Subject: Orbital TIG head for 530 mm pipe

We are a small workshop that builds pipe-welding equipment to order, mostly one set per customer. Site contractors now ask us for an orbital TIG welding head with its own wire feed and a camera on the weld pool, because their welders must sit outside the room. We expect to sell 40 a year. Parts and assembly should cost no more than about 9,000 euros a head.

The pipe is steel, 530 mm outside, with walls up to 18 mm and a 60-degree V groove. It lies flat or stands upright, and both ends are already fixed. Where the head is mounted, the pipe may be 100 °C hotter than the equipment. We need a full turn plus 15 degrees of overlap, and a return speed of 800 mm/min at the pipe's surface. The torch must weave 25 mm at up to 2 m/min, and be set 8 degrees across the seam and 12 along it.

Neighbouring pipes leave 240 mm of clear height all round. The complete head with a full spool, but without hoses, must stay under 14 kg. Allow for 100 N of pull from the hose bundle.

Our power source stays as it is. It holds the motor drivers and gives 24 V at 8 A, 12 V and 5 V for small loads, welding current up to 300 A, argon, and water at 4 bar. Its control cable ends in a 48-pole M25 plug, and its water-cooled current cable in an IEC 60974-12 plug with a 13 mm pin. Wire is 0.8 to 1.0 mm, 0.7 kg at a time, on spools 130 mm across, 40 wide, with a 16 mm bore. It must feed at up to 2 m/min, and the spool must come off with the head in place.

If power fails, the head must not run down the pipe, and the electrode must leave the work. A clamp that somebody forgot to tighten must not let the head fall.

**Design reasoning**

## What the pipe asks for

Both pipe ends are fixed, so whatever goes round the pipe must open. The groove is 2 × 18 × tan 30° = 21 mm wide at the surface, which explains the 25 mm weave.

On a horizontal pipe the travel drive lifts the head. The moving part is about 6.8 kg, so 6.8 × 9.81 × 0.366 m = 24 N m. The hose pull adds 100 N × 0.38 m = 38 N m at the tether eye. Travel therefore needs about 63 N m round the pipe. On an upright pipe the weave drive carries the torch instead, about 2.4 kg or 23 N.

## Getting round a closed pipe

| Choice | Taken | Loses, at the brief's limits |
|---|---|---|
| Guide | One split ring, with a carriage on it | A fixed body with a second turning ring adds 4.8 kg: 18.1 kg |
| Ring material | Aluminium, 4.8 kg bare | The same section in steel is about 14 kg, the whole allowance |
| Drive | Teeth | A smooth wheel needs 185 N ÷ 0.15 = 1.2 kN of pressure |
| Travel motor | Along the pipe | The 140 mm motor standing on the deck ends 241 mm above the pipe, before its lead has turned away |
| Spool | On the carriage | On the torch slide it takes all of the arc drive's 60 N |
| Arc start | Touch and lift | High frequency puts kilovolts across small insulators and beside sensor leads |

## A ring that lets a hot pipe grow

The ring is 680 mm over its teeth, 644 inside and 60 wide. It stands on 24 screwed feet in two rows. A 100 K rise adds 265 × 12×10⁻⁶ × 100 = 0.32 mm to the pipe's radius. Each foot therefore sits on six disc springs with 3.9 − 6 × 0.5 = 0.9 mm left to give.

The feet press with 170 N each, so they grip with 24 × 170 × 0.15 = 610 N. Travel reaction is 81 ÷ 0.265 = 306 N. Weight and hose pull on an upright pipe add 223 N at right angles, making 380 N together.

The 848 teeth sit on eight equal sectors of 106, screwed into a groove. One small milling job repeated eight times suits the cost aim better than a special large gear, and a damaged sector can be changed alone.

## Holding on, even unlatched

Four V-ridged rollers run in the ring's two grooves, two in each face. The rear pair sits on a cheek that one captive screw closes through springs with 820 N. The 45° flanks turn radial load into equal side thrust. At worst, on an upright pipe, weight, hose pull and tipping push the rear rollers out with about 310 N. They push 39 mm below the cheek's upper edge and the screw holds 17 mm below it, so its 820 N holds 820 × 17 ÷ 39 = 357 N there.

An index plunger lets the loose cheek open only 0.7 mm, while each ridge sits 1.7 mm deep. Lifting the plunger frees 5 mm, enough to take the carriage off.

With its feet or its swing bolts left slack, the ring alone would slide down an upright pipe. A stop collar in two halves is therefore clamped round the pipe first, and the ring's feet stand on it. If the collar itself is left slack, it slides down before the ring is there. It is 10 mm high. Feet screwed right back stand at most 7 mm off the pipe, and with the swing bolts on their last thread the feet beside the joints stand 3 mm off, so it still catches them. Its screws reach 33 mm off the pipe, and the rollers pass at 61 mm.

Two springs draw the collar's halves together with 1,470 N each. Aluminium that warms by 100 K on a hot pipe grows 1.9 mm at each joint. Bare screws, with 0.1 mm of stretch, would go slack; the springs keep 1,470 − 1.9 × 190 = 1,109 N. That grips with 4 × 1,109 × 0.15 = 665 N. The head's load stands at the collar's rim and tips it, so only 0.47 of this counts: 313 N, against 231 N of head, hose pull and collar.

## Four driven axes

| Axis | Needs | Drive gives | Speed |
|---|---|---|---|
| Travel | 63 N m | 81 N m; 20 W, 531:1, brake | 3.2°/s |
| Weave | 23 N and friction | 80 N; 10 W, 5:1, 8 × 2 ball screw, brake | 40 mm/s |
| Arc length | 45 N under the pipe | 60 N; 5 W, 104:1, rack | 40 mm/s |
| Wire | Conduit drag, to be tested | 40 N; same 5 W unit | 43 mm/s |

**Travel.** At 81 N m the teeth carry 81 ÷ 0.339 = 239 N. That is 239 ÷ (8 × 0.8 × 0.34) = 110 MPa in the steel pinion. The motor's gear passes 2.9 N m, or 720 N at the surface of its 8 mm shaft, so it is keyed. A bearing at its far end spares the gearhead.

**Weave.** Two 10 mm hardened shafts slide in bushes 73 mm apart. The torch group without its ram, 21 N at up to 120 mm, bends them with 13 MPa. Their 0.04 mm of play becomes up to 0.17 mm at the torch between the top and the underside of the pipe, which arc-voltage control can follow.

**Arc length.** A 0.28 N/mm spring lifts the slide with 25 N while welding, against 18 N of slide and hoses. The rack's teeth therefore stay on one flank all round the pipe. Upside down the two forces add to 45 N at the bottom of the stroke, where the spring gives 27 N. A relay shorts the motor when power fails, so that the spring lifts the torch gently.

**Wire.** The feeder hangs close to the torch, since a long conduit wrapped once round the pipe would multiply drag by e^(0.15 × 2π) = 2.6. A 47 N spring on an 18 : 9.5 lever pinches the wire with 89 N. In the 40° groove that grips with about 89 ÷ sin 20° × 0.15 = 39 N.

Height, lean and lead are set by hand and clamped, since they stay put during a weld.

## A 300 A torch beside an earthed head

A copper core carries current and heat from the collet body to the water. Its smallest section, a 3 mm long neck of 8.8 outside and 7 inside, has 22.3 mm², so 13.4 A/mm² with water round it. If a quarter of 300 A × 14 V enters the torch, 1 l/min warms by 15 K.

Gas leaves a 13 mm bore at 2 m/s for 15 l/min. Laminate insulators and an alumina liner part the live torch from slide and nozzle. The wire touches the weld, so the feeder hangs on a laminate bush, the guide tube sits in alumina, the spool is plastic and the conduit insulating.

## Making forty a year

| Pieces | Material | Process, and what it asks |
|---|---|---|
| Ring halves | Aluminium 6061-T6 | Bar rolled soft, aged, milled all over |
| Gear sectors | Aluminium 7075-T6 | Milled; round tooth roots for a 1 mm cutter |
| Frame, cheeks, housings, slide, box | Aluminium 6061-T6 | Milled; pocket corners rounded for the cutter |
| Crossbar, arms | Aluminium 7075-T6 | Milled from both faces |
| Box lid, top plate, case caps | Aluminium 6061-T6 | Laser-cut; top plate then grooved and countersunk |
| Stop collar halves | Aluminium 6061-T6 | Water-jet cut from 15 mm plate; ears drilled and tapped |
| Foot sleeves, spacers | Steel 11SMnPb30 | Turned |
| Foot pins, rollers, roller axles, gears | Steel 42CrMo4 | Turned; gears hobbed |
| Feed roll | Tool steel O1 | Turned, hardened, bore ground |
| Feeder and camera posts, wire ferrules | Stainless 303 | Turned |
| Torch body; core and nozzle | Brass C360; copper | Body and core turned and milled, nozzle milled; silver-brazed |
| Insulators | Phenolic laminate | Turned or milled |

Casting tools for 10,000 euros would add 250 euros to each head in the first year, so nothing is cast. Motors, ball screw, rail, bearings, camera, couplings and alumina sleeves are bought. One type of small gearmotor serves two axes.

## Hoses, leads and service

The 48-pole socket uses 43 poles. There are six keyed M12 plugs. With the four in front pulled, and the hoses, the earth lead, the wire with its conduit and the tilt screw undone, the torch slide comes off. Each front lead makes a free turn before its plug. The hoses are tied to a post beside the spool, so it lifts off after one nut. Gas, water and current connections differ in size and can't be swapped.

Assembly runs: on an upright pipe the stop collar first, its screws run in until the springs close and then turned back one turn; ring halves round the pipe, feet centred and locked; carriage on and latched; spool on its spindle; torch slide built and clamped on; leads plugged in and tied last. The brazed water way is proved at 6 bar before the torch is assembled.

## Check against the brief

- **Fixed 530 mm pipe, flat or upright:** fit met, since the ring splits. The feet's grip on an upright pipe, where the head's overhang also tips the ring, is to be tested: 610 × 0.47 = 287 N is left for 223 N, and travel's reaction has still to be added.
- **Pipe 100 °C hotter:** spring travel met if the pipe heats after mounting, 0.9 mm for 0.32. On a pipe already hot, the feet go slack as it cools or the ring warms, since their screws stop the springs. How much tighter to set them there must be worked out. The ring joints, drawn to 4 kN against an estimated 2.1 kN, are to be tested.
- **18 mm wall:** the electrode reaches radius 232, past the root at 247. The 16 mm nozzle end doesn't fit deep in the groove, so the electrode is set about 9 mm further out. Gas cover and wire aim there are to be tested.
- **Turn and overlap:** met, 380°. Only software limits it.
- **Return speed:** met, 888 mm/min.
- **Weave:** met, 30 mm at 2.4 m/min.
- **Torch angles:** met, 10° and 15° each way. Full tilt shifts the tip by 15 to 17 mm, so the ring is placed after tilt is set.
- **Clear height:** met over the handle, 208 mm. Not shown for the wire conduit: with the torch leaned 12° and its slide up, the loop reaches √(275² + 421²) − 265 + 1.5 = 239 mm, so it must be led lower.
- **Mass:** not shown yet, an estimated 13.3 of 14 kg with the stop collar; to be weighed, and the ring lightened if it is over.
- **Hose pull:** travel met, 63 of 81 N m; the latch, with 357 N against 310, is to be tested.
- **Power source, its voltages and both plugs:** met; the four motors and two brakes draw at most 5.2 of the 8 A at 24 V.
- **300 A with water at 4 bar:** cooling to be tested.
- **Wire:** sizes and spool met; speed 2.6 m/min, with conduit drag to be tested. A full 18 mm joint takes about 2.4 kg, so four 0.7 kg spools.
- **Spool change in place:** met; lifted off its spindle, the spool reaches 183 of the 240 mm.
- **Power failure:** the travel brake must hold 63 ÷ (848 ÷ 30) ÷ 531 = 4.2 mN m at the motor; the maker has to confirm it. On top of the pipe only 7 N is left to turn the arc gearhead backwards, so the lift is to be tested. If the lift fails, the drive has 15 N spare for a stronger spring.
- **Forgotten clamp:** met for the carriage's latch, by the plunger. On an upright pipe, met by the sum for the ring, whose stop collar holds 313 N against 231 with the feet or the swing bolts slack; its grip on a hot pipe is to be tested. The head goes on an upright pipe only with the collar under its ring. Missed on a flat pipe: the head turns a slack ring with 24 ÷ 0.265 = 91 N against 123 × 0.15 = 18 N of friction, and swings down. A catch between ring and clamped collar must be added, and the collar fitted there too.
- **Pool view:** camera fitted; picture to be tested.
- **9,000 euros at 40 a year:** not costed; parts and assembly must be priced before release.

Two points stay open. The geared travel train has an estimated 0.6 mm of backlash, which shows where the weight changes sides; thinner axle shims can take out only about 0.1 mm, so its effect on the weld is to be tested. The hose loop can brush the spool's rim with the weave fully in and the torch leaning, and must be rerouted.

design.py (build123d, millimetres) builds the pieces and their assembly, and ends with product, the parts list, where each made piece names the folder of its shop programs. Part 1 of 5:

FILE: design.py
"""Orbital TIG welding head on a split, toothed guide ring, with its wire feeder, spool and weld-pool camera."""

import functools
import math

from build123d import *


X, Y, Z = Vector(1, 0, 0), Vector(0, 1, 0), Vector(0, 0, 1)
PITCH = {2: 0.4, 2.5: 0.45, 3: 0.5, 4: 0.7, 5: 0.8, 6: 1, 8: 1.25, 10: 1.5}  # ISO 261 coarse
CLEAR = {2: 2.4, 2.5: 2.9, 3: 3.4, 4: 4.5, 5: 5.5, 6: 6.6, 8: 9}  # ISO 273 medium
LEAD_IN, PRESS, BEARING_PRESS = 0.3, 0.02, 0.015  # what a seat is smaller than its dowel, and than its bearing
DIAMOND_LAND, DIAMOND_PLAY, DIAMOND_NOSE = 0.8, 0.02, 1  # beside a round dowel, a diamond pin takes up 0.05 or more each way in their distance
MODULE, BACKLASH = 0.8, 0.08


def sin(degrees):
    return math.sin(math.radians(degrees))


def cos(degrees):
    return math.cos(math.radians(degrees))


def both(a):
    return -a, a


# Pipe and guide ring. The pipe lies along y; the ring's front face is y = 0.
PIPE_D, PIPE_WALL, PIPE_FRONT, PIPE_BACK = 530, 18, -255, 150
BEADS_Y, BEAD_W, BEAD_H = (-215, -195), 10, 1.5
RING_IN, RING_OUT, RING_W, RING_EDGE = 322, 336, 60, 0.4
RING_TEETH, RING_TOOTH_W, RING_TURN = 848, 8, -7
RING_PITCH_R = MODULE * RING_TEETH / 2
RING_TIP = AXIS_Z = RING_PITCH_R + MODULE
SECTORS, SECTOR_IN, SECTOR_SCREWS = 8, 330, (-15, 0, 15)
SECTOR_SPAN, GAP_ROOT, GAP_CENTRE = 360 / SECTORS, 0.52, RING_PITCH_R - 0.46
TRACK_R, TRACK_DEPTH = 332, 2  # the V groove in each face
STATIONS, FOOT_ROW = 12, 21
SLEEVE_D, SLEEVE_L, SLEEVE_NECK, SLEEVE_NECK_L, SLEEVE_FLATS = 10, 24.5, 8.6, 7.5, 7
FOOT_SPRING_H, FOOT_GUIDE, FOOT_SINK = 3.9, 5, 7.5  # six disc springs press each foot with 170 N, and give 0.9 to a pipe that grows hot
FOOT_D, FOOT_L, FOOT_THREAD, FOOT_PITCH = 7, 26.5, 18.5, 0.5
LUG_IN, LUG_L, LUG_W, LUG_SLOT = 289, 26, 34, 7.4  # the lugs butt, so that the bolt doesn't bend the ring
LUG_SCREW_Y, LUG_SCREW_Z, BOLT_R, BOLT_PIN_Y = 7, 11, 308, 18  # the bolts are drawn to 4 kN; the feet ask 2.1 kN of them on a pipe 100 K hot
RING_DOWEL_R, RING_DOWEL_Z = 329, 22
STOP_H, STOP_W, STOP_GAP, STOP_EAR, STOP_EAR_R, STOP_SCREW_R = 10, 15, 8, 12, 294, 285  # the collar on which the ring stands on an upright pipe
STOP_Z, STOP_SPRING = FOOT_ROW + FOOT_D / 2 + 0.1, (10, 18, 29.25)  # one turn of the screw short of closed, at 1470 N
STOP_WAY = RING_W / 2 - STOP_Z - STOP_W - BEADS_Y[1] - BEAD_W / 2  # from the collar to the next weld bead on the pipe

# Carriage: x along the ring, y along the pipe, z outward, from the middle of the deck.
HEAD_TURN, DECK_R = -33.5, 366
FRAME_X, FRAME_Y, FRAME_H = 60, 31, 25
TOWER_X, TOWER_H, MOTOR_WALL_Y, MOTOR_BED = (26, 71), 20, 22, -14
GEAR_ROOM_X, GEAR_ROOM_Y, GEAR_WAY_Y = (28, 57), 8.5, -18
PINION_TEETH, PINION_TIP, GEAR_TEETH, DRIVE_ANGLE = 25, 21.3, 30, 6.5  # the pinion is topped to clear the ring's round roots
PINION_R = RING_PITCH_R + MODULE * PINION_TEETH / 2
TRAVEL_MOTOR_R = PINION_R + MODULE * (PINION_TEETH + GEAR_TEETH) / 2
PINION_X, PINION_Z = PINION_R * sin(DRIVE_ANGLE), PINION_R * cos(DRIVE_ANGLE) - DECK_R
TRAVEL_X, TRAVEL_Z = TRAVEL_MOTOR_R * sin(DRIVE_ANGLE), TRAVEL_MOTOR_R * cos(DRIVE_ANGLE) - DECK_R
TRAVEL_MOTOR = dict(d=32, length=140, gearhead=55, pilot=18, shaft=8, shaft_l=20, circle=26, screw=3, turns=(45, 135, 225, 315))
GEAR_NOSE, GEAR_HUB, GEAR_HUB_D, GEAR_W, GEAR_SCREW_Z = 1, 6.5, 14, 8, 4.3
GEAR_L = GEAR_HUB + GEAR_W
TRAVEL_GEAR_L, TRAVEL_SCREW_Z, KEY_W, STUB_D, STUB_FLANGE = 18, 7.7, 2, 14, 2  # key to DIN 6885
CHEEK_T, CHEEK_VALLEY, CHEEK_HUMP = 17, -14.5, 23
ROLLER_ANGLE, BOSS_IN, BOSS_OUT, BOSS_END, BOSS_BACK = 12, 340, 370, 12, 11
ROLLER_Y = FRAME_Y + CHEEK_T / 2
ROLLER_D, ROLLER_W, SPACER_L = 18, 11, 3
SHIM_T = 0.3  # shims of 0.1 to 0.5 over the rollers set the depth of the pinion's mesh
BOSS_HOLES = [(367, 7), (343.5, 7)]
ROLLER_IN = BOSS_IN - SPACER_L - ROLLER_W
RIDGE_R, RIDGE_LAND = ROLLER_Y - RING_W / 2 + TRACK_DEPTH - 0.03, 0.6
CHEEK_PIN_X, CHEEK_PIN_Z, CHEEK_SCREW_X, CHEEK_SCREW_Z, LATCH_Z = 52, -20, 20, -18, -19
CHEEK_PIN, CHEEK_PIN_IN = (6, 18), 9
LATCH_D, LATCH_NECK, LATCH_KNOB_D, RELEASE = 8, 22, 32, 5
LATCH_SPRING_H, LATCH_CLIP_Y, LATCH_IDLE = 4.2, 1.5, 1  # four disc springs close the cheek with 820 N; the clip draws it open once they are slack
CATCH_X, CATCH_Y, CATCH_W, CATCH_T, CATCH_SCREWS_Y = -51.5, 40, 17, 10, (19, 27)
CATCH_PIN, CATCH_LIFT, CATCH_PLAY = 5, 5, 0.7  # until its pin is lifted, the cheek opens no further than the play
ECCENTRIC_D, ECCENTRIC, ECCENTRIC_HEAD = 8, 0.4, 2  # turning the rear rollers' bushes takes the play out of the track
EYE_AT, EYE_L = (-42, 5), 25  # the umbilical's tether hooks in here
WAVE_T, SWITCH_GAP = 0.5, 0.4  # a wave washer as fitted; from a limit switch to its aluminium flag
CONDUIT_Z, CONDUIT_WAY = -9, 3.6
GUARD_SCREW, ARM_SCREWS = (356, -6.5), ((356, -6.5), (346, 6))  # radius, and distance along the ring from the roller
GUARD_W, GUARD_L, GUARD_T = 11, 22, 3
BRACKET_R, BRACKET_H, BRACKET_L, BRACKET_T = 354, 18, 15, 3

# Junction box: a low wing over the gears and the weave's switches, and a deep part beside the frame
BOX_X, BOX_Y, BOX_BOTTOM, BOX_TOP, WING_X, WING_Y = (25.5, 124), (-4, 52), 8, 48, 60, -48
BOX_WALL, BOX_TAPPED_WALL, LID_T = 3, 7, 2
BOX_SCREWS, LID_SCREWS = [(45.4, -24.5), (65, 8), (65, 17)], [(42, -44.5), (29, 48.5), (120.5, 14), (120.5, 48)]
SOCKET_AT, FRONT_SOCKETS, REAR_SOCKETS = (97, 28), [(x, z) for z in (38, 18) for x in (82, 103)], [(40, 35), (61, 35)]
STRIP_X, STRIP_SCREWS_Y, SENSOR_Y, SENSOR_SCREWS_X = 50, (-4, 22), 23, (84, 106)
HOSE_PLATE_T, HOSE_FOOT_T, HOSE_PLATE_SCREWS = 8, 6, [(y, z) for y in (25, 37) for z in (15, 40)]
GAS_AT, WATER_AT, CURRENT_AT = (138, 62), (142, 13), (144, 38)
CURRENT_PIN_D = 13  # the plug for 300 A to IEC 60974-12
HOSE_POST_AT, HOSE_POST_D, HOSE_POST_L, HOSE_TIES_Y = (120, 42), 10, 68, (-66, -40)  # tied twice to this post, the hoses leave the spool free to be lifted off
LOOP_Y, LOOP_R, LOOP_DROP = -72, 16, 14  # the service loops of the torch slide's leads
RELAY_AT, RELAY_W, RELAY_L = (36, -8), 10, 20

# Spool: z along the spindle, from the underside of the lower flange.
SPOOL_AT, SPOOL_TILT = (160, -60, -55), 24
SPOOL_D, SPOOL_W, SPOOL_FLANGE, SPOOL_HUB, SPOOL_BORE, COIL_D = 130, 40, 3, 45, 16, 77
FELT_D, FELT_T, BRAKE_D, BRAKE_T = 28, 1.5, 34, 2
SPOOL_ARM_T, SPOOL_ARM_W, SPOOL_NUT_D, SPOOL_NUT_H = 5, 24, 28, 7.5
SPOOL_THREAD, SPINDLE_FLAT, KEYED_T = 8, 3, 2  # the keyed washer keeps the spool from turning its nut
SPINDLE_TOP, SPINDLE_THREAD_L, NUT_BOSS_D, NUT_BOSS_L = 31.5, 19, 11, 8  # the nut has 15 of thread, and 10 on a spool S100 to ISO 544
KEYED_Z = SPOOL_W + FELT_T - 0.25
SPOOL_ARM_TOP = -FELT_T - BRAKE_T
SPOOL_PAD_X, SPOOL_PAD_Z = (-107, -78), (-16, 4.5)

# Weave slide: from the middle of the housing's front lower edge
WEAVE_Y, WEAVE_X, WEAVE_L, WEAVE_H, WEAVE_WALL = -58, 25, 74, 70, 14
WEAVE_ROOM = [(-22, 42, 6.2), (-22, 9, 6.2), (22, 9, 6.2), (22, 42, 6.2)]
GEAR_BAY = [*WEAVE_ROOM, (15, 45, 3), (15, 67.5, 8), (-15, 67.5, 8), (-15, 45, 3)]
WEAVE_STROKE, SHAFT_D, SHAFT_X, SHAFT_Z, SHAFT_L, SCREW_Z = 15, 10, 15, 17, 123, 30
WEAVE_MOTOR_Z = SCREW_Z + MODULE * GEAR_TEETH
WEAVE_MOTOR = dict(d=26, length=110, gearhead=24, pilot=14, shaft=6, shaft_l=19, circle=20, screw=2.5, turns=(30, 150, 270))
GEAR_COVER_L, GEAR_BAY_L, MOTOR_FLOOR, BUSH_D, BUSH_L, SHAFT_PLAY = 32, 21.5, 5, 12, 10, 0.04
WEAVE_TIES = [(-20, 60), (20, 60), (-9, 4.5), (9, 4.5)]
WEAVE_PINS, WEAVE_PIN, WEAVE_PIN_IN = [(-20, 50), (20, 50)], (4, 24), 5.5
WEAVE_FEET = [(x, y) for x in both(11) for y in (35, 57)]
CROSSHEAD_Y, CROSSHEAD_T, CROSSHEAD_X, CROSSHEAD_Z, NUT_SCREW_X = 36, 16, 21.5, (9.5, 39), 10.5
WEAVE_SWITCHES_Y, HANDLE_Y = (23, 65), 58
RAM_T, RAM_X, RAM_H, RAM_SOCKET, RAM_DROP, LEG_X, CHANNEL = 14, 22.5, 19, 7, 24, -10, 2
YOKE_T, YOKE_H, YOKE_CHEEK, YOKE_CHEEK_H, TILT_ARM, HEIGHT_SCREW_Z = 10, 22, 8, 19, 10, 6
HEIGHT, TILT, LEAD = 30, 10, 15  # set by hand; the height clamp brings the root of a thick wall into the arc slide's stroke

# Arc slide and torch: from the torch's axis on top of the shelf.
TORCH_Y, SHELF_R = -125, 376
ARC_DOWN, ARC_UP, ARC_GAP = 28, 7, 2
SLIDE_Y, SLIDE_X, SLIDE_Z = (17, 24), 14, (-36.5, 78)
SHELF_T, SHELF_HALF, SIDE_X = 3, 13, (-22, -19)
RAIL_Z, RAIL_L, RAIL_SCREWS_Z, BLOCK_Z, BLOCK_H, BLOCK_L = 1, 75, (-21.5, 3.5, 28.5), -7, 13, 34.7  # MGN12C
BLOCK_SCREWS = [(x, BLOCK_Z + z) for x in both(10) for z in both(7.5)]  # MGN12C
COLUMN_Y = (SLIDE_Y[1] + BLOCK_H, SLIDE_Y[1] + BLOCK_H + 8)
LEAD_Z, LEAD_SCREW_R, SPIGOT_D, KNUCKLE_T, KNUCKLE_LUG = DECK_R + SHAFT_Z - RAM_DROP - SHELF_R, 17, 10, 4.5, 9.5
TILT_Y = RING_W / 2 + WEAVE_Y - WEAVE_STROKE - (RAM_T + YOKE_T) / 2 - TILT_ARM - TORCH_Y
BIAS_Y, BIAS_Z, BIAS_ROD_D, LUG_SCREWS = sum(COLUMN_Y) / 2, (15, 71), 10, [(x, 63) for x in both(4.5)]
# The spring lifts with 17 to 27 N against 18 N of slide and hoses, so the teeth keep their flank while welding; under the pipe the drive holds 45 N of its 60.
BIAS_D, BIAS_WIRE, BIAS_COILS, BIAS_FREE = 13.5, 1, 18.5, 123
BUFFER_AT, BUFFER_D, BUFFER_L, BUFFER_STUD = (-19.5, 31, 1), 10, 15, 5
BUFFER_STROKE, STOP_PIN_D, LEDGE_X = 6, 5, (7, 13.5)  # rail, rack and spring rod run on for the buffer's stroke
STOP_PIN_X, STOP_PIN_Z = BUFFER_AT[0], BUFFER_AT[2] - BUFFER_L - ARC_UP - STOP_PIN_D / 2
ARC_SWITCHES = [(19.5, -28.5), (19.5, 9.5)]
FLAG_X, FLAG_Z = 22.5, (-1.5, 3.5)
DRIVE_Y, DRIVE_Z, DRIVE_H = 16, 4.5, 36
DRIVE_FRONT, DRIVE_BACK, DRIVE_END, DRIVE_BEVEL = -12, 31, -58, (-41, -1)
ARC_WALL_X, ARC_TEETH = (-39, -35), 18
SMALL_MOTOR = dict(d=22, length=48, gearhead=32, pilot=10, shaft=4, shaft_l=15, circle=17, screw=2, turns=(90, 270))  # for the arc slide and the feeder
RACK_X, RACK_Z, RACK_SCREWS_Z = (-34.5, -28.5), (-29, 19.5), (-21, -4)
RACK_NOTCH_X, RACK_NOTCH_Z = -30.5, 17
RACK_PITCH_Y = DRIVE_Y + MODULE * ARC_TEETH / 2
DRIVE_SCREWS = [(y, DRIVE_Z + z) for y in (-8, 10) for z in both(14.5)]
COVER_W, COVER_BEVEL, COVER_END, COVER_FLANGE = 30, 5, -89, 1.5
COVER_SCREWS = [(2, DRIVE_Z + z) for z in both(15)]
COVER_WALL, COVER_LEAD_X, COVER_LEAD_HOLE = 1.5, -83, 6.05
DRIVE_BOTTOM, DRIVE_TOP = DRIVE_Z - DRIVE_H / 2, DRIVE_Z + DRIVE_H / 2
STAY_X, STAY_W, STAY_T, STAY_LIFT, PISTON_D, PISTON_L = -34.5, 7, 3, 5, 10, 17
KNOB_D, KNOB_TOP_D, KNOB_H, KNOB_PLATE_D, KNOB_PLATE_T, KNOB_SCREW_Y = 14, 7, 12, 21, 2, 7
STAY_BUSH_W, STAY_BUSH_L, STAY_BUSH_T = 14, 22, 3
STAY_PLAY, STAY_SLOT_Y = 0.2, 0.06  # most of the slot's play lies behind the stay, where the plunger takes it up
STAY_SPIGOT, STAY_CLAMP_R, STAY_CLAMP_TURN, STAY_PLUNGER_Z, SIDE = 13, 11, 150, -5.7, 4  # turning the bush moves the wire 2.4 across the seam each way
STAY_CLAMP = STAY_CLAMP_R * cos(STAY_CLAMP_TURN), STAY_CLAMP_R * sin(STAY_CLAMP_TURN)
WIRE_D, WIRE_Z, WIRE_ANGLE, AIM, AIM_ARM, AIM_STEP = 0.8, -87.3, 18, 8, 7, 3.2
AIM_Z = WIRE_Z - STAY_X * sin(WIRE_ANGLE) / cos(WIRE_ANGLE) + AIM_ARM / cos(WIRE_ANGLE)
GUIDE_D, GUIDE_BACK, GUIDE_FRONT, TIP_L, COLLAR_D, COLLAR_L = 3, -26, 14, 10, 6.5, 12
GUIDE_SLEEVE_D, GUIDE_SLEEVE_BACK, GUIDE_SLEEVE_L = 4.8, -7.5, 18  # a ceramic sleeve parts the guide from its holder, with 3.8 of creepage
GUIDE_BORE, FERRULE_BORE = 1.2, 1.6  # for wire of 0.8 to 1; the thickest rides 0.3 higher in the roll's groove
LINER_SOCKET_D, LINER_SOCKET_L = 3.1, 6  # for the wire liner of 3

TOP_X, TOP_Z, TOP_T, TOP_BEVEL, TOP_SCREW = 15, (41.5, 78), 3, 3.5, (10, 70.5)
SEAM_DEPTH = 0.25
BAR_X, BAR_Z, BAR_T, BAR_SCREW_X, BAR_SINK = 30, (42.5, 57), 6, 7, 0.5
PIVOT_X, PIVOT_Z, ARM_Y, ARM_T, ARM_ROOT, ARM_TIP = 22, 49, 30, 6, 15.5, 13
ARM_HOLE_D, ARM_HOLE_S, ARM_CRANK, ARM_NOSE = 10, 16, 20, 4
FEEDER_ARM, FEEDER_ARM_ANGLE, CAMERA_ARM, CAMERA_ARM_ANGLE = 93, 21, 72, 34
ROD_D, ROD_L, ROD_EYE_S, POST_D, POST_L, POST_Y = 7, 23, 16, 7, 29, 3.5
ROD_LAP, ROD_EYE_TOP, EYE_THREAD = 1.5, 14, 8
POST_BUSH_D, POST_BUSH_T, POST_BUSH_THREAD, POST_BUSH_L = 12, 6, 10, 7  # the feeder hangs on an insulator, with 3.5 of creepage
POST_TOMMY_Z = 12  # inside the post's eye
ROD_Y = ARM_Y - ROD_LAP
FEEDER_TILT, FEEDER_DROP, CAMERA_TILT, CAMERA_DROP = 12.5, 34, -12, 33
CLIP_W, CLIP_T, LEADS_Y, LEADS_Z = 13, 3, (28, 32.4), 78
TIE_REACH, TIE_LEAN = 17, 42

# Feeder and camera: x along the case, from its middle.
CASE_W, CASE_BEVEL, CASE_L, CASE_BORE, CASE_WALL, CAP_T = 26, 5.5, 45, 18.2, 3, 4
LEAD_HOLE, CAMERA_CUSHION = 5.05, 1.2
CAP_SCREWS, CAP_LEADS = [(8.2, -8.2), (-8.2, 8.2)], [(-3.5, -1), (3.5, -5)]
HOLDER_X, HOLDER_FRONT, HOLDER_BACK, HOLDER_BOTTOM, HOLDER_TOP = 15.5, -20, 16, -21.5, 20
FEEDER_Y, CAMERA_Y = 3, 0  # behind the torch's plane; the camera passes in front of the spool at full weave and tilt
FEED_R, FEED_Z, IDLER_R, GROOVE_ANGLE, ROOF_Z = 7, -18, 5, 40, -12.8
WIRE_Y = -FEEDER_Y
ROLL_Y, IDLER_Y = WIRE_Y - FEED_R, WIRE_Y + WIRE_D / 2 + IDLER_R
MITRE_TEETH, MITRE_BACK, MITRE_SCREW_Z, TAIL_BEARING_Z = 16, 13, -10.4, 12  # from the apex to a gear's back, and to its set screw
MITRE_Z = ROOF_Z + 5 + MITRE_BACK
CUP_D, CUP_DEPTH, CUP_T, CUP_SCREWS = 25, 6, 3, [(-11.5, 10.5), (11.5, -10.5)]
CASE_LEADS_Z, GEAR_LID_SCREWS = both(3.6), [(-7, -7.5), (2, 8)]
LEVER_PIVOT, LEVER_H, LEVER_BACK, LEVER_TAB, LEVER_SWING = (9.5, 4.4), 7, 6.5, (-20, 50), 7.9  # 19 N on the tab open the nip
SPRING_X, SPRING_D, SPRING_WIRE, SPRING_L, SPRING_FREE = -8.5, 7, 1.1, 25, 34
HEEL_Y, HEEL_Z, PRESSURE_SCREW_IN = (10, 20), (-25, -11), 7  # the screw in the block's heel sets that pinch from 50 to 120 N
NOSE_X, FERRULE_D, FERRULE_L, TAB_T = 5, 5.4, 13, 1  # the ferrules' noses stand this far from the nip
LAMP_D, LAMP_Y, LAMP_Z, LAMP_SCREWS = 8, -27, -6, [(4, 4.8), (11, 4.8)]
CAMERA_SCREW_Z, CAMERA_SEAT_Y = 10.5, -9.5

ELECTRODE_D, ELECTRODE_L, ELECTRODE_TIP = 3.2, 125, -86
BLOCK_W, TORCH_BLOCK_Z, STEM_END = 21, (3, 18), -18.5
CORE_D, CORE_END, CORE_FLAT, CORE_TURN_Z = 13, -31, 4.4, (-15.5, -12.5)  # the water runs down one flat of the core, round it, and up the other
CORE_HEAD_D, CORE_SEAT_Z, CORE_PIN_X, BRAZE_PLAY = 14, 9, -5, 0.1  # the head's shoulder sets the core's depth, and a pin turns its flats to the ports
BRAZE_Z, BRAZE_BORE, BRAZE_WIRE = 11.3, 11.8, 1  # a ring of filler lies in the land between water and gas: 32 mm3 for a gap of 10
GAS_Y, GAS_Z, WATER_Z, WATER_Y = 2.5, 15, 6.5, 6.7
WHEEL_D, WHEEL_Z, COLLET_Z = 23, (20, 26), (-53, -17)
CAP_SEAL_DEPTH, COLLET_SEAT_Z, SHELF_HOLE = 1.2, -51.5, 19
NEST = 2.5  # the upper insulator reaches this far into the lower one: 3.9 of creepage from the stem to the shelf
COLLAR_Z, NECK_D, NECK_BORE = (-21, -10), 20, 17
NOZZLE_X, NOZZLE_Y, NOZZLE_FLANGE_Z, NOZZLE_END = 15, 10.5, (-43, -38), -77
MOUTH, CHISEL_L, CORNER_L = 8, 13, 6  # half the width of the nozzle's end, and the heights of its bevels
TUBE_D, TUBE_WALL, TUBE_X, TUBE_Y, TUBE_BEND, TUBE_SOCKET, NOZZLE_WATER_Z = 4, 0.8, 12.2, 6.2, 8, 4, -57
UPPER_TUBE, LOWER_TUBE = (27, -13), (25, -22)  # x and z of the free end
HOSE_CLIP_Z = -29
LENS_Z, LINER_Z, LINER_D, LINER_BORE = (-51, -48), (-60, -36.3), 16, 13  # a ceramic liner parts the live lens from the nozzle


# ---------------------------------------------------------------- features

PLANES = {"x": Plane.YZ, "y": Plane.XZ, "z": Plane.XY}
AXES = {"x": X, "y": Y, "z": Z}
features = []  # holes, threads and turned outlines of the piece being built


def piece(build):
    """Builds a piece once, and keeps its list of features with it."""

    @functools.cache
    @functools.wraps(build)
    def built(*sizes):
        features.clear()
        part = build(*sizes)
        part.features = list(features)
        return part

    return built


def outline(*corners):
    """A sketch through corners (a, b) or (a, b, radius)."""
    with BuildSketch() as sketch:
        Polygon(*[c[:2] for c in corners], align=None)
        for a, b, radius in (c for c in corners if len(c) > 2 and c[2]):
            fillet(sketch.vertices().sort_by_distance((a, b, 0))[0], radius)
    return sketch.sketch


def rect(a0, a1, b0, b1, radius=0):
    return outline((a0, b0, radius), (a1, b0, radius), (a1, b1, radius), (a0, b1, radius))


def disc(a, b, d):
    with BuildSketch() as sketch:
        with Locations((a, b)):
            Circle(d / 2)
    return sketch.sketch


def slot(start, end, width):
    with BuildSketch() as sketch:
        SlotCenterPoint([(s + e) / 2 for s, e in zip(start, end)], end, width)
    return sketch.sketch


def octagon(a, b, width, bevel, radius=0):
    h, k = width / 2, width / 2 - bevel
    return outline(*[(a + p, b + q, radius) for p, q in ((h, -k), (h, k), (k, h), (-k, h), (-h, k), (-h, -k), (-k, -h), (k, -h))])


def hexagon(flats):
    with BuildSketch() as sketch:
        RegularPolygon(flats / 2, 6, major_radius=False)
    return sketch.sketch


def pad(sketch, axis, start, end, mode=Mode.ADD):
    """Extrudes a sketch along "x" (drawn in y, z), "y" (in x, z) or "z" (in x, y)."""
    placed = (PLANES[axis].location * sketch).moved(Location(AXES[axis] * min(start, end)))
    extrude(placed, amount=abs(end - start), dir=AXES[axis], mode=mode)


def pocket(sketch, axis, start, end):
    pad(sketch, axis, start, end, Mode.SUBTRACT)


def trim(sketch, axis):
    pad(sketch, axis, -200, 200, Mode.INTERSECT)


def spun(points):
    """The solid about z of a half section (diameter, z)."""
    ring = [(d / 2, 0, z) for d, z in points]
    ring = [p for p, before in zip(ring, ring[-1:] + ring) if math.dist(p, before) > 1e-6]
    return Solid.revolve(Face(Wire.make_polygon(ring)), 360, Axis.Z)


def turned(*points, edge=LEAD_IN):
    """Revolves an outline (diameter, z), given with z rising, and breaks its square outside corners."""
    line, shape = [(0, points[0][1]), *points, (0, points[-1][1])], []
    for (d0, z0), (d, z), (d1, z1) in zip(line, line[1:], line[2:]):
        if edge and z0 == z and d1 == d and d - d0 > 3 * edge and z1 - z > 2 * edge:
            shape += [(d - 2 * edge, z), (d, z + edge)]
        elif edge and d0 == d and z1 == z and d - d1 > 3 * edge and z - z0 > 2 * edge:
            shape += [(d, z - edge), (d - 2 * edge, z)]
        else:
            shape.append((d, z))
    features.append(dict(kind="turned", outline=shape))
    add(spun([line[0], *shape, line[-1]]))


def thread(d, tip, root, pitch=None, relief=True):
    """The outline of an outside thread from its tip to its shoulder, with z rising."""
    pitch, way = pitch or PITCH[d], math.copysign(1, root - tip)
    core, end = round(d - 1.4 * pitch, 1), root - way * max(1.5 * pitch, 1.2) * relief
    features.append(dict(kind="thread", d=d, pitch=pitch, tip=tip, end=end, relief=relief))
    points = [(core, tip), (d, tip + way * (d - core) / 2), (d, end)] + [(core, end), (core, root)] * relief
    return points[:: int(way)]


def sink_hole(section, at, way):
    add(Plane(at, z_dir=way).location * spun(section), mode=Mode.SUBTRACT)


def hole(kind, at, way, d, depth, section, **more):
    features.append(dict(kind=kind, at=Vector(at), way=Vector(way), d=d, depth=depth, **more))
    sink_hole([(0, section[0][1]), *section, (0, section[-1][1])], at, way)


def point(d, depth):
    return [(d, depth), (0, depth + d / 2 / math.tan(math.radians(59)))]


def mouth(d, lead):
    return [(d + 2 * lead, 0), (d, lead)]


def drill(at, way, d, depth, through=True, lead=0, proud=0):
    """A drilled hole from at; proud is how far a curved or slanted face stands before at."""
    hole("drill", at, way, d, depth, [(d, -proud)] * bool(proud) + mouth(d, lead) + ([(d, depth)] if through else point(d, depth)), through=through, lead=lead, proud=proud)


def undersize(d):
    """The drill before a reamer."""
    return round(d - 0.2, 1)


def ream(at, way, d, depth, through=True, lead=LEAD_IN, proud=0, deeper=1):
    """An H7 hole; a blind one is drilled deeper."""
    floor = [] if through else [(undersize(d), depth)] * bool(deeper) + point(undersize(d), depth + deeper)
    hole("ream", at, way, d, depth, [(d, -proud)] * bool(proud) + mouth(d, lead) + [(d, depth)] + floor, through=through, lead=lead, proud=proud, deeper=deeper)


def tap(at, way, d, depth, through=False, pitch=None, proud=0, core=None, lead=0):
    """A thread; a blind one is drilled two pitches deeper, or to core."""
    pitch = pitch or PITCH[d]
    core = depth if through else core or depth + 2 * pitch
    floor = [] if through else [(d - pitch, depth), *point(d - pitch, core)]
    hole("tap", at, way, d, depth, [(d, -proud)] * bool(proud) + mouth(d, lead) + [(d, depth)] + floor, through=through, pitch=pitch, core=core, lead=lead, proud=proud)


def funnel(at, way, d, start=0):
    """A cone of 60 degrees, of diameter d at the depth start."""
    depth = start + d / 2 / math.tan(math.radians(30))
    hole("funnel", at, way, d, depth, [(d, start), (0, depth)], through=False, start=start, lead=0, proud=0)


def seat(at, way, d, depth, fit=True):
    """A flat-bottomed bore: H7 with a lead-in, or a plain counterbore."""
    hole("seat", at, way, d, depth, mouth(d, LEAD_IN * fit) + [(d, depth)], fit=fit, lead=LEAD_IN * fit, through=False, proud=0)


def bolt_hole(at, way, size, depth, head=0):
    drill(at, way, CLEAR[size], depth)
    if head:
        seat(at, way, round(1.5 * size + 1.5), head, fit=False)


def sunk_hole(at, way, size, depth):
    """For an ISO 10642 head."""
    drill(at, way, CLEAR[size], depth, lead=(2.24 * size + 0.1 - CLEAR[size]) / 2)


def gear(teeth):
    """Involute teeth of 20 degrees, the first on +x."""
    r = MODULE * teeth / 2
    base, root, tip = r * cos(20), r - 1.25 * MODULE, r + MODULE
    involute = lambda radius: math.degrees(math.tan(a := math.acos(min(base / radius, 1))) - a)
    half = lambda radius: math.degrees((math.pi * MODULE / 2 - BACKLASH) / 2 / r) + involute(r) - involute(radius)
    radii = [max(base, root) + (tip - max(base, root)) * k / 4 for k in range(5)]
    with BuildSketch() as sketch:
        with BuildLine():
            for a in (360 * k / teeth for k in range(teeth)):
                at = lambda radius, side, a=a: (radius * cos(a + side * half(radius)), radius * sin(a + side * half(radius)))
                for side in both(1):
                    Spline(*[at(radius, side) for radius in radii])
                    if root < base:
                        Line(at(root, side), at(base, side))
                RadiusArc(at(tip, -1), at(tip, 1), -tip)
                RadiusArc(at(root, 1), at(root, -1, a + 360 / teeth), -root)
        make_face()
    return sketch.sketch


def tooth_gap(height):
    """Half the width of a straight-sided tooth gap, at a height over the pitch line."""
    return (math.pi * MODULE / 2 + BACKLASH) / 2 + height * sin(20) / cos(20)


def meshed(turn, teeth, toward, other, near):
    """The turn, nearest to near, at which a gear of other teeth meshes in the direction toward."""
    angle, step = toward + 180 + 180 / other - (turn - toward) * teeth / other, 360 / other
    return angle + round((near - angle) / step) * step


def circle_of(motor, a=0, b=0):
    return [(a + motor["circle"] / 2 * cos(t), b + motor["circle"] / 2 * sin(t)) for t in motor["turns"]]


def boss(radius, along, side=1):
    """x and z of a place on a roller's boss."""
    return side * (radius * sin(ROLLER_ANGLE) + along * cos(ROLLER_ANGLE)), radius * cos(ROLLER_ANGLE) - along * sin(ROLLER_ANGLE) - DECK_R


def at_y(place, y):
    return place[0], y, place[1]


# ---------------------------------------------------------------- guide ring

FOOT_TURNS = [360 / STATIONS * (k + 0.5) for k in range(STATIONS // 2)]
SECTOR_TURNS = [SECTOR_SPAN * (k + 0.5) for k in range(SECTORS // 2)]
LUG_SEAT = math.sqrt(RING_IN**2 - LUG_SCREW_Y**2)
FOOT_SCREW_Z = RING_OUT - RING_IN - (FOOT_SINK - 2.24 * 3) / 2


@piece
def make_ring_half():
    w, groove = RING_W / 2, RING_TOOTH_W / 2 + 0.05
    track = [(TRACK_R - TRACK_DEPTH, w), (TRACK_R, w - TRACK_DEPTH), (TRACK_R + TRACK_DEPTH, w)]
    half = [(RING_IN, w - RING_EDGE), (RING_IN + RING_EDGE, w), *track, (RING_OUT - RING_EDGE, w), (RING_OUT, w - RING_EDGE), (RING_OUT, groove), (SECTOR_IN, groove)]
    with BuildPart() as ring:
        revolve(Plane.XZ.location * outline(*half, *[(r, -z) for r, z in half[::-1]]), Axis.Z, 180)
        for a in FOOT_TURNS:
            for z in both(FOOT_ROW):
                ream((RING_OUT * cos(a), RING_OUT * sin(a), z), (-cos(a), -sin(a), 0), FOOT_GUIDE, RING_OUT - RING_IN + 0.1, lead=(FOOT_SINK - FOOT_GUIDE) / 2)
        for a in (middle + turn for middle in SECTOR_TURNS for turn in SECTOR_SCREWS):
            sunk_hole(((RING_IN - 0.02) * cos(a), (RING_IN - 0.02) * sin(a), 0), (cos(a), sin(a), 0), 3, SECTOR_IN - RING_IN + 0.1)
        for side in both(1):
            for z in both(1):
                tap((side * LUG_SEAT, LUG_SCREW_Y, z * LUG_SCREW_Z), X * side, 5, 8.5, proud=0.1)
                ream((side * RING_DOWEL_R, 0, z * RING_DOWEL_Z), Y, 5 - side * PRESS, 8, through=False, deeper=0)
    return ring.part


def sector():
    """The gear sector before its teeth are cut, about +y."""
    end = SECTOR_SPAN / 2 - 0.005
    pad((disc(0, 0, 2 * RING_TIP) - disc(0, 0, 2 * SECTOR_IN)) & outline((0, 0), *[(2 * RING_TIP * sin(a), 2 * RING_TIP * cos(a)) for a in both(end)]), "z", *both(RING_TOOTH_W / 2))


GAP_TURNS = [360 / RING_TEETH * k - SECTOR_SPAN / 2 for k in range(RING_TEETH // SECTORS + 1)]


@piece
def make_gear_sector():  # the ring is too large to hob, so its teeth are milled on sectors, with round roots
    mouth = GAP_ROOT / cos(20) + (RING_TIP + 0.2 - GAP_CENTRE) * sin(20) / cos(20)
    flanks = [(side * x, y) for side in both(1) for x, y in ((GAP_ROOT * cos(20), GAP_CENTRE - GAP_ROOT * sin(20)), (mouth, RING_TIP + 0.2))[::side]]
    gap = outline(*flanks) + disc(0, GAP_CENTRE, 2 * GAP_ROOT)
    with BuildPart() as part:
        sector()
        for a in SECTOR_SCREWS:
            tap((SECTOR_IN * sin(a), SECTOR_IN * cos(a), 0), (sin(a), cos(a), 0), 3, 5, proud=0.1)
        pocket(Sketch([Rot(0, 0, a) * gap.face() for a in GAP_TURNS]), "z", *both(RING_TOOTH_W / 2))
    return part.part


@piece
def make_joint_lug():
    with BuildPart() as lug:
        pad(rect(0, RING_IN - LUG_IN, 0, LUG_L), "z", *both(LUG_W / 2))
        trim(disc(-LUG_IN, 0, 2 * RING_IN), "z")
        pocket(rect(-1, BOLT_R - LUG_IN + 7.5, -1, LUG_L + 1), "z", *both(LUG_SLOT / 2))
        ream((BOLT_R - LUG_IN, BOLT_PIN_Y, LUG_W / 2), -Z, 6 - PRESS, LUG_W)
        for z in both(LUG_SCREW_Z):
            bolt_hole((0, LUG_SCREW_Y, z), X, 5, RING_IN - LUG_IN)
    return lug.part


@piece
def make_foot_sleeve():
    """Its stem slides in the ring; a sunk screw, tight in the stem's end, holds it in against its springs."""
    neck, end = SLEEVE_NECK_L - SLEEVE_L, FOOT_SCREW_Z - 1.25
    with BuildPart() as sleeve:
        turned((SLEEVE_NECK, -SLEEVE_L), (SLEEVE_NECK, neck), (SLEEVE_D, neck + 0.7), (SLEEVE_D, -FOOT_SPRING_H), (FOOT_GUIDE - 0.04, -FOOT_SPRING_H), (FOOT_GUIDE - 0.04, end), edge=0.15)
        tap((0, 0, -SLEEVE_L), Z, 5, 15.5, pitch=FOOT_PITCH)
        tap((0, 0, end), -Z, 3, 9.6, lead=0.62)
        for side in both(1):
            pocket(rect(side * SLEEVE_FLATS / 2, side * SLEEVE_D, -SLEEVE_D, SLEEVE_D), "z", -SLEEVE_L, neck - 1)
    return sleeve.part


@piece
def make_foot_pin():
    with BuildPart() as pin:
        turned((5, 0), (5, 2), (FOOT_D, 3), (FOOT_D, FOOT_L), *thread(5, FOOT_L + FOOT_THREAD, FOOT_L, pitch=FOOT_PITCH))
        drill((FOOT_D / 2, 0, FOOT_L - 4), -X, 2.5, FOOT_D)  # for a tommy bar
    return pin.part


@piece
def make_collar_half():
    """Two of these clamp round an upright pipe, under the ring's feet; each has one plain and one tapped ear."""
    low, high = STOP_GAP / 2, STOP_GAP / 2 + STOP_EAR
    plan = (disc(0, 0, PIPE_D + 2 * STOP_H) + rect(*both(STOP_EAR_R), *both(high)) - disc(0, 0, PIPE_D)) & rect(*both(PIPE_D), low, PIPE_D)
    with BuildPart() as half:
        pad(plan, "z", 0, STOP_W)
        bolt_hole((STOP_SCREW_R, high, STOP_W / 2), -Y, 8, STOP_EAR)
        tap((-STOP_SCREW_R, low, STOP_W / 2), Y, 8, STOP_EAR, through=True)
    return half.part


# ---------------------------------------------------------------- carriage


@piece
def make_frame():
    with BuildPart() as frame:
        pad(rect(-FRAME_X, FRAME_X, -FRAME_Y, FRAME_Y), "z", -FRAME_H, 0)
        pad(rect(*TOWER_X, -FRAME_Y, MOTOR_WALL_Y), "z", 0, TOWER_H)
        pocket(rect(TOWER_X[0] - 0.5, TOWER_X[1] + 10, MOTOR_BED, TOWER_H + 10, 5.5), "y", MOTOR_WALL_Y, FRAME_Y)
        pocket(rect(*GEAR_ROOM_X, -GEAR_ROOM_Y, GEAR_ROOM_Y, 4.2), "z", -FRAME_H, TOWER_H)
        pocket(rect(*GEAR_ROOM_X, GEAR_WAY_Y, GEAR_ROOM_Y, 4.2), "z", TRAVEL_Z - 13.3, TOWER_H)  # the gear goes in here
        pocket(rect(-54, -24, -17, -2, 6.5), "z", -FRAME_H, -5)
        ream((TRAVEL_X, MOTOR_WALL_Y, TRAVEL_Z), -Y, TRAVEL_MOTOR["pilot"], MOTOR_WALL_Y - GEAR_ROOM_Y)
        ream((TRAVEL_X, GEAR_WAY_Y, TRAVEL_Z), -Y, STUB_D, FRAME_Y + GEAR_WAY_Y, lead=0)
        seat((TRAVEL_X, -FRAME_Y, TRAVEL_Z), Y, STUB_D + 2.5, STUB_FLANGE, fit=False)
        for place in circle_of(TRAVEL_MOTOR, TRAVEL_X, TRAVEL_Z):
            seat(at_y(place, -FRAME_Y), Y, 6, FRAME_Y + MOTOR_WALL_Y - 3.3, fit=False)
            drill(at_y(place, MOTOR_WALL_Y), -Y, CLEAR[3], 3.3)
        ream((PINION_X, -FRAME_Y, PINION_Z), Y, 7.5, FRAME_Y - GEAR_ROOM_Y)
        tap((PINION_X, FRAME_Y, PINION_Z), -Y, 5, FRAME_Y - GEAR_ROOM_Y, through=True)
        for side in both(1):
            for x in both(CHEEK_PIN_X):
                ream((x, side * FRAME_Y, CHEEK_PIN_Z), Y * -side, 6 - PRESS, 10, through=False)
            tap((side * CHEEK_SCREW_X, -FRAME_Y, CHEEK_SCREW_Z), Y, 5, 9.5)
        tap((0, FRAME_Y, LATCH_Z), -Y, 6, 16)
        tap((*EYE_AT, 0), -Z, 6, 11.5)
        for y in CATCH_SCREWS_Y:
            tap((CATCH_X, y, 0), -Z, 4, 11.2)
        for x, y in WEAVE_FEET:
            bolt_hole((x, y + WEAVE_Y, -FRAME_H), Z, 4, FRAME_H, head=6)
        for x, y in BOX_SCREWS:
            tap((x, y, TOWER_H), -Z, 4, 8.1, core=9.15)
    return frame.part


def cheek(bore, along=0, dip=()):
    """The bar that carries two rollers, from y = 0 to CHEEK_T; dip is its upper edge between them, from the right."""
    half = [boss(BOSS_IN, -BOSS_BACK), boss(BOSS_IN, BOSS_END), (*boss(BOSS_OUT, BOSS_END), 1), boss(BOSS_OUT, -BOSS_BACK)]
    pad(outline(*half, *dip, *[(-x, *rest) for x, *rest in half[::-1]]), "y", 0, CHEEK_T)
    pocket(disc(0, -DECK_R, 2 * math.hypot(BOSS_IN, BOSS_BACK)) & outline((0, -DECK_R), boss(2 * BOSS_IN, -2 * BOSS_BACK), boss(2 * BOSS_IN, -2 * BOSS_BACK, -1)), "y", 0, CHEEK_T)
    for side in both(1):
        ream(at_y(boss(BOSS_IN, along, side), CHEEK_T / 2), (side * sin(ROLLER_ANGLE), 0, cos(ROLLER_ANGLE)), bore, BOSS_OUT - BOSS_IN)


@piece
def make_front_cheek():
    with BuildPart() as bar:
        cheek(5)
        pocket(rect(-100, 100, CONDUIT_Z - CONDUIT_WAY / 2, CONDUIT_Z + CONDUIT_WAY / 2), "y", CHEEK_T - CONDUIT_WAY, CHEEK_T)
        tap((0, 0, CONDUIT_Z), Y, 4, CHEEK_T, through=True)  # clamps the wire conduit
        for side in both(1):
            ream((side * CHEEK_PIN_X, CHEEK_T, CHEEK_PIN_Z), -Y, 6, 10, through=False)
            bolt_hole((side * CHEEK_SCREW_X, 0, CHEEK_SCREW_Z), Y, 5, CHEEK_T, head=5)
        for place in [boss(*GUARD_SCREW, -1)] + [boss(*s) for s in ARM_SCREWS]:
            tap(at_y(place, 0), Y, 4, 8.5)
        for place in BOSS_HOLES:
            drill(at_y(boss(*place, -1), 0), Y, 2, 3, through=False)
        tap(at_y(boss(BRACKET_R, BOSS_END, -1), CHEEK_T / 2 - 2), (cos(ROLLER_ANGLE), 0, sin(ROLLER_ANGLE)), 3, 6)
    return bar.part


def diamond_pin(d, length, pressed):
    """Beyond its round shank it bears on two lands only, which face along y."""
    head, land = d - DIAMOND_PLAY, DIAMOND_LAND / 2
    flank = [(land, -d / 2), (land + d / 2 * sin(30) / cos(30), 0), (land, d / 2)]
    turned((d - DIAMOND_NOSE, 0), (d, DIAMOND_NOSE / 2), (d, pressed), (head, pressed), (head, length - DIAMOND_NOSE), (head - DIAMOND_NOSE, length))
    pocket(disc(0, 0, 2 * d) - outline(*flank, *[(-x, -y) for x, y in flank]), "z", pressed, length)


@piece
def make_cheek_diamond_pin():
    with BuildPart() as pin:
        diamond_pin(*CHEEK_PIN, CHEEK_PIN_IN)
    return pin.part


@piece
def make_rear_cheek():
    x, top = boss(BOSS_OUT, -BOSS_BACK)
    with BuildPart() as bar:
        cheek(ECCENTRIC_D, -ECCENTRIC, [(x - 3, CHEEK_VALLEY, 4.5), (CHEEK_HUMP + 2, CHEEK_VALLEY, 4.5), (CHEEK_HUMP - 2, top)])
        pocket(slot((0, LATCH_Z), (0, LATCH_Z - 20), 13), "y", 0, LATCH_CLIP_Y + 0.7 + LATCH_IDLE)  # the latch's clip slides in from below
        for x in both(CHEEK_PIN_X):
            ream((x, 0, CHEEK_PIN_Z), Y, 6.05, CHEEK_T)
        drill((0, CHEEK_T, LATCH_Z), -Y, LATCH_D + 0.2, CHEEK_T)
        drill((CATCH_X, CATCH_Y - FRAME_Y - (CATCH_PLAY - 0.1) / 2, top), -Z, CATCH_PIN + CATCH_PLAY + 0.1, 6, through=False, lead=0.3)
    return bar.part


@piece
def make_latch_screw():
    """Its shoulder seats on the frame, which sets the springs under its collar."""
    end = -CHEEK_T - LATCH_SPRING_H
    low, high = end + LATCH_CLIP_Y - 0.05, end + LATCH_CLIP_Y + 0.75
    stem = [(LATCH_D, end), (LATCH_D, low), (6, low), (6, high), (LATCH_D, high), (LATCH_D, 0)]
    with BuildPart() as screw:
        turned(*thread(6, end - 14, end), *stem, (16, 0), (16, LATCH_NECK), (LATCH_KNOB_D, LATCH_NECK), (LATCH_KNOB_D, LATCH_NECK + 10), edge=0.2)
        flutes(LATCH_KNOB_D, 8, 6, 1.5, LATCH_NECK, LATCH_NECK + 10)
    return screw.part


@piece
def make_catch_plate():
    """It carries the catch over the rear cheek, and its lip stops the cheek when it is open."""
    front, lip = CATCH_SCREWS_Y[0] - 4.5, FRAME_Y + CHEEK_T + RELEASE
    with BuildPart() as plate:
        pad(outline((front, 0), (lip, 0), (lip, -8), (lip + 5, -8), (lip + 5, CATCH_T), (front, CATCH_T)), "x", *both(CATCH_W / 2))
        tap((0, CATCH_Y, CATCH_T), -Z, 10, CATCH_T, through=True, pitch=1)
        for y in CATCH_SCREWS_Y:
            bolt_hole((0, y, CATCH_T), -Z, 4, CATCH_T)
    return plate.part


def flutes(d, count, width, depth, start, end):
    with BuildSketch() as grooves:
        with PolarLocations(d / 2 + width / 2 - depth, count, 180 / count):
            Circle(width / 2)
    pocket(grooves.sketch, "z", start, end)


def bearing_pair():
    """Seats for two 695 bearings, with a spacer's length between them."""
    drill((0, 0, 0), Z, 11, ROLLER_W)
    seat((0, 0, 0), Z, 13 - BEARING_PRESS, 4)
    seat((0, 0, ROLLER_W), -Z, 13 - BEARING_PRESS, 4)


@piece
def make_roller():
    ridge, foot = TRACK_R - ROLLER_IN, RIDGE_R - ROLLER_D / 2
    crest = 2 * RIDGE_R - RIDGE_LAND
    with BuildPart() as roller:
        turned((ROLLER_D, 0), (ROLLER_D, ridge - foot), (crest, ridge - RIDGE_LAND / 2), (crest, ridge + RIDGE_LAND / 2), (ROLLER_D, ridge + foot), (ROLLER_D, ROLLER_W))
        bearing_pair()
    return roller.part


@piece
def make_roller_axle():
    grip = BOSS_OUT - ROLLER_IN
    with BuildPart() as axle:
        turned((7.4, -2.5), (7.4, 0), (4.99, 0), (4.99, grip - 1), *thread(5, grip + 9, grip - 1))
        pocket(rect(-0.6, 0.6, -5, 5), "z", -2.5, -1.3)
    return axle.part


@piece
def make_spacer():
    with BuildPart() as spacer:
        turned((7.5, 0), (7.5, SPACER_L), edge=0.15)
        drill((0, 0, SPACER_L), -Z, 5.1, SPACER_L)
    return spacer.part


@piece
def make_axle_spacer():
    with BuildPart() as spacer:
        turned((7.5, 0), (7.5, 0.8), (12, 0.8), (12, SPACER_L - SHIM_T), edge=0.15)
        drill((0, 0, 0), Z, 5.1, SPACER_L - SHIM_T)
    return spacer.part


@piece
def make_eccentric_bush():
    length = BOSS_OUT - BOSS_IN - 0.5
    with BuildPart() as bush:
        turned((ECCENTRIC_D - 0.03, -length), (ECCENTRIC_D - 0.03, 0), (12, 0), (12, ECCENTRIC_HEAD), edge=0.15)
        trim(hexagon(10), "z")
        ream((ECCENTRIC, 0, ECCENTRIC_HEAD), -Z, 5, length + ECCENTRIC_HEAD)
    return bush.part


@piece
def make_travel_pinion():
    with BuildPart() as pinion:
        turned((PINION_TIP, 0), (PINION_TIP, ROLLER_W))
        trim(gear(PINION_TEETH), "z")
        bearing_pair()
    return pinion.part


@piece
def make_pinion_axle():
    shank = FRAME_Y - ROLLER_W / 2 - 1
    with BuildPart() as axle:
        turned(*thread(5, -ROLLER_W - SPACER_L - 9, -ROLLER_W - SPACER_L + 1), (4.99, -ROLLER_W - SPACER_L + 1), (4.99, 0), (7.48, 0), (7.48, shank))
        pocket(rect(-0.6, 0.6, -5, 5), "z", shank - 1.5, shank)
    return axle.part

@piece
def make_travel_gear():
    """It is keyed to the motor's shaft, and runs on a bearing of its own under its teeth."""
    tip, hub, bore = MODULE * (GEAR_TEETH + 2), TRAVEL_GEAR_L - GEAR_W, TRAVEL_MOTOR["shaft"]
    with BuildPart() as wheel:
        turned((GEAR_HUB_D, 0), (GEAR_HUB_D, hub), (tip, hub), (tip, TRAVEL_GEAR_L))
        trim(gear(GEAR_TEETH), "z")
        ream((0, 0, 0), Z, bore, TRAVEL_GEAR_L)
        seat((0, 0, TRAVEL_GEAR_L), -Z, 11, 5.5, fit=False)
        seat((0, 0, TRAVEL_GEAR_L), -Z, 15 - BEARING_PRESS, 5)
        pocket(rect(0, (bore + KEY_W) / 2, *both(KEY_W / 2)), "z", 0, TRAVEL_GEAR_L)
        tap((0, GEAR_HUB_D / 2, TRAVEL_SCREW_Z), -Y, 4, GEAR_HUB_D / 2 - 3, through=True)
    return wheel.part


@piece
def make_stub_axle():
    """The thread in its end takes a puller."""
    wall, end = -GEAR_WAY_Y - GEAR_W / 2, FRAME_Y - GEAR_W / 2
    seat_d, flange = STUB_D + PRESS, end - STUB_FLANGE
    with BuildPart() as axle:
        turned((5.99, -5), (5.99, 0), (8.4, 0), (8.4, 1), (STUB_D - 0.4, 1), (STUB_D - 0.4, wall - 1), (seat_d, wall), (seat_d, flange), (STUB_D + 2, flange), (STUB_D + 2, end))
        tap((0, 0, end), -Z, 5, 10)
    return axle.part


@piece
def make_drive_gear():
    tip = MODULE * (GEAR_TEETH + 2)
    with BuildPart() as wheel:
        turned((8.4, 0), (8.4, GEAR_NOSE), (GEAR_HUB_D, GEAR_NOSE), (GEAR_HUB_D, GEAR_HUB), (tip, GEAR_HUB), (tip, GEAR_L))
        trim(gear(GEAR_TEETH), "z")
        ream((0, 0, GEAR_L), -Z, 6, GEAR_L)
        tap((GEAR_HUB_D / 2, 0, GEAR_SCREW_Z), -X, 4, GEAR_HUB_D / 2 - 2, through=True)
    return wheel.part


@piece
def make_roller_guard():
    with BuildPart() as guard:
        pad(slot((0, 0), (0, GUARD_W - GUARD_L), GUARD_W), "z", 0, GUARD_T)
        bolt_hole((0, 0, GUARD_T), -Z, 4, GUARD_T)
    return guard.part


@piece
def make_conduit_bracket():
    """Its leg keeps the wire conduit off the ring."""
    with BuildPart() as bracket:
        pad(outline((0, 0), (0, CHEEK_T), (-BRACKET_L, CHEEK_T), (-BRACKET_L, CHEEK_T - BRACKET_T), (-BRACKET_T, CHEEK_T - BRACKET_T, 1.6), (-BRACKET_T, 0)), "z", *both(BRACKET_H / 2))
        bolt_hole((0, CHEEK_T / 2 - 2, 0), -X, 3, BRACKET_T)
    return bracket.part


def box_plan():
    (left, right), (front, back) = BOX_X, BOX_Y
    return outline((left, WING_Y, 1), (WING_X, WING_Y, 1), (WING_X, front, 6.2), (right, front, 1), (right, back, 1), (left, back, 1))


@piece
def make_junction_box():
    (left, right), (front, back), thick = BOX_X, BOX_Y, BOX_TAPPED_WALL
    step = TOWER_X[1] + 0.5
    room = [(left + BOX_WALL, WING_Y + thick), (WING_X - BOX_WALL, WING_Y + thick), (WING_X - BOX_WALL, front + thick), (right - thick, front + thick), (right - thick, back - thick), (left + BOX_WALL, back - thick)]
    with BuildPart() as box:
        pad(box_plan(), "z", TOWER_H, BOX_TOP)
        pad(box_plan() & rect(step, right + 1, WING_Y, back + 1), "z", BOX_BOTTOM, TOWER_H)
        pocket(outline(*[(x, y, 4.2) for x, y in room]), "z", TOWER_H + BOX_WALL, BOX_TOP)
        pocket(rect(step + 2, right - thick, front + thick, back - thick, 4.2), "z", BOX_BOTTOM + 2, BOX_TOP)
        for places, y, way in ((FRONT_SOCKETS, front, Y), (REAR_SOCKETS, back, -Y)):
            for place in places:
                tap(at_y(place, y), way, 14, thick + 1.2, through=True, pitch=1)  # on through the room's round corner
        tap(at_y(SOCKET_AT, back), -Y, 25, thick, through=True, pitch=1.5)
        tap(at_y(HOSE_POST_AT, front), Y, 5, 10.5)
        for y in WEAVE_SWITCHES_Y:
            drill((left, y + WEAVE_Y, SCREW_Z), X, 9, BOX_WALL + 2)
        for x, y in BOX_SCREWS:
            bolt_hole((x, y, TOWER_H), Z, 4, BOX_WALL)
        for y in STRIP_SCREWS_Y:
            tap((STRIP_X, y, TOWER_H), Z, 2.5, BOX_WALL, through=True)
        for x in SENSOR_SCREWS_X:
            sunk_hole((x, SENSOR_Y, BOX_BOTTOM), Z, 3, 2)
        for x, y in LID_SCREWS:
            tap((x, y, BOX_TOP), -Z, 3, 7)
        for y, z in HOSE_PLATE_SCREWS:
            tap((right, y, z), -X, 4, thick, through=True)
    return box.part


@piece
def make_box_lid():
    with BuildPart() as lid:
        pad(box_plan(), "z", 0, LID_T)
        for x, y in LID_SCREWS:
            bolt_hole((x, y, LID_T), -Z, 3, LID_T)
    return lid.part


@piece
def make_hose_plate():
    """Its three couplings differ in size, so that no hose fits another's."""
    left, back = BOX_X[1], BOX_Y[1]
    (low, high), right = (WATER_AT[1] - 10, GAS_AT[1] + 9), CURRENT_AT[0] + 16
    with BuildPart() as plate:
        pad(outline((left, low), (WATER_AT[0] + 10, low, 9), (right, CURRENT_AT[1], 15), (GAS_AT[0] + 9, high, 9), (left, high, 12)), "y", back - HOSE_PLATE_T, back)
        pad(rect(left, left + HOSE_FOOT_T, low, BOX_TOP), "y", HOSE_PLATE_SCREWS[0][0] - 6, back)
        for y, z in HOSE_PLATE_SCREWS:
            bolt_hole((left, y, z), X, 4, HOSE_FOOT_T)
        for place, size, pitch in ((GAS_AT, 10, 1), (WATER_AT, 12, 1), (CURRENT_AT, 20, 1.5)):
            tap(at_y(place, back), -Y, size, HOSE_PLATE_T, through=True, pitch=pitch)
    return plate.part


@piece
def make_hose_post():
    grooves = [(HOSE_POST_D - less, BOX_Y[0] - y + z) for y in HOSE_TIES_Y[::-1] for less, z in ((0, -2), (2, -2), (2, 2), (0, 2))]
    with BuildPart() as post:
        turned(*thread(5, -9, 0), (HOSE_POST_D, 0), *grooves, (HOSE_POST_D, HOSE_POST_L), edge=0.5)
        drill((HOSE_POST_D / 2, 0, 49), -X, 3, HOSE_POST_D)  # for a tommy bar
    return post.part


# ---------------------------------------------------------------- spool holder


def on_spool(place):
    """A place (x, z) on the carriage, seen from the spool."""
    x, z = place[0] - SPOOL_AT[0], place[1] - SPOOL_AT[2]
    return x * cos(SPOOL_TILT) - z * sin(SPOOL_TILT), x * sin(SPOOL_TILT) + z * cos(SPOOL_TILT)


@piece
def make_spool_arm():
    top, under = SPOOL_ARM_TOP, SPOOL_ARM_TOP - SPOOL_ARM_T
    (start, end), (low, high) = SPOOL_PAD_X, SPOOL_PAD_Z
    with BuildPart() as arm:
        pad(outline((12, under), (12, top), (end, top, 3.2), (end - 10, high, 3), (start, high, 3), (start, low, 3), (end, low, 3), (end + 12, under, 10)), "y", *both(SPOOL_ARM_W / 2))
        trim(outline((start - 1, -13), (0, -13), (12, -5, 6), (12, 5, 6), (0, 13), (start - 1, 13)), "z")
        ream((0, 0, top), -Z, 10, SPOOL_ARM_T)
        for place in ARM_SCREWS:
            bolt_hole(at_y(on_spool(boss(*place)), -SPOOL_ARM_W / 2), Y, 4, SPOOL_ARM_W, head=6)
    return arm.part


@piece
def make_spindle():
    foot, top = SPOOL_ARM_TOP - SPOOL_ARM_T + 0.5, SPINDLE_TOP
    with BuildPart() as spindle:
        turned((9.98, foot), (9.98, SPOOL_ARM_TOP), (BRAKE_D, SPOOL_ARM_TOP), (BRAKE_D, -FELT_T), (SPOOL_BORE - 0.2, -FELT_T), (SPOOL_BORE - 0.2, top), *thread(SPOOL_THREAD, top + SPINDLE_THREAD_L, top, pitch=1))
        pocket(rect(SPINDLE_FLAT, SPOOL_BORE, -SPOOL_BORE, SPOOL_BORE), "z", top + 0.3, top + SPINDLE_THREAD_L)
        tap((0, 0, foot), Z, 5, 12)
    return spindle.part


@piece
def make_spindle_washer():
    with BuildPart() as washer:
        turned((15, 0), (15, 3))
        bolt_hole((0, 0, 3), -Z, 5, 3)
    return washer.part
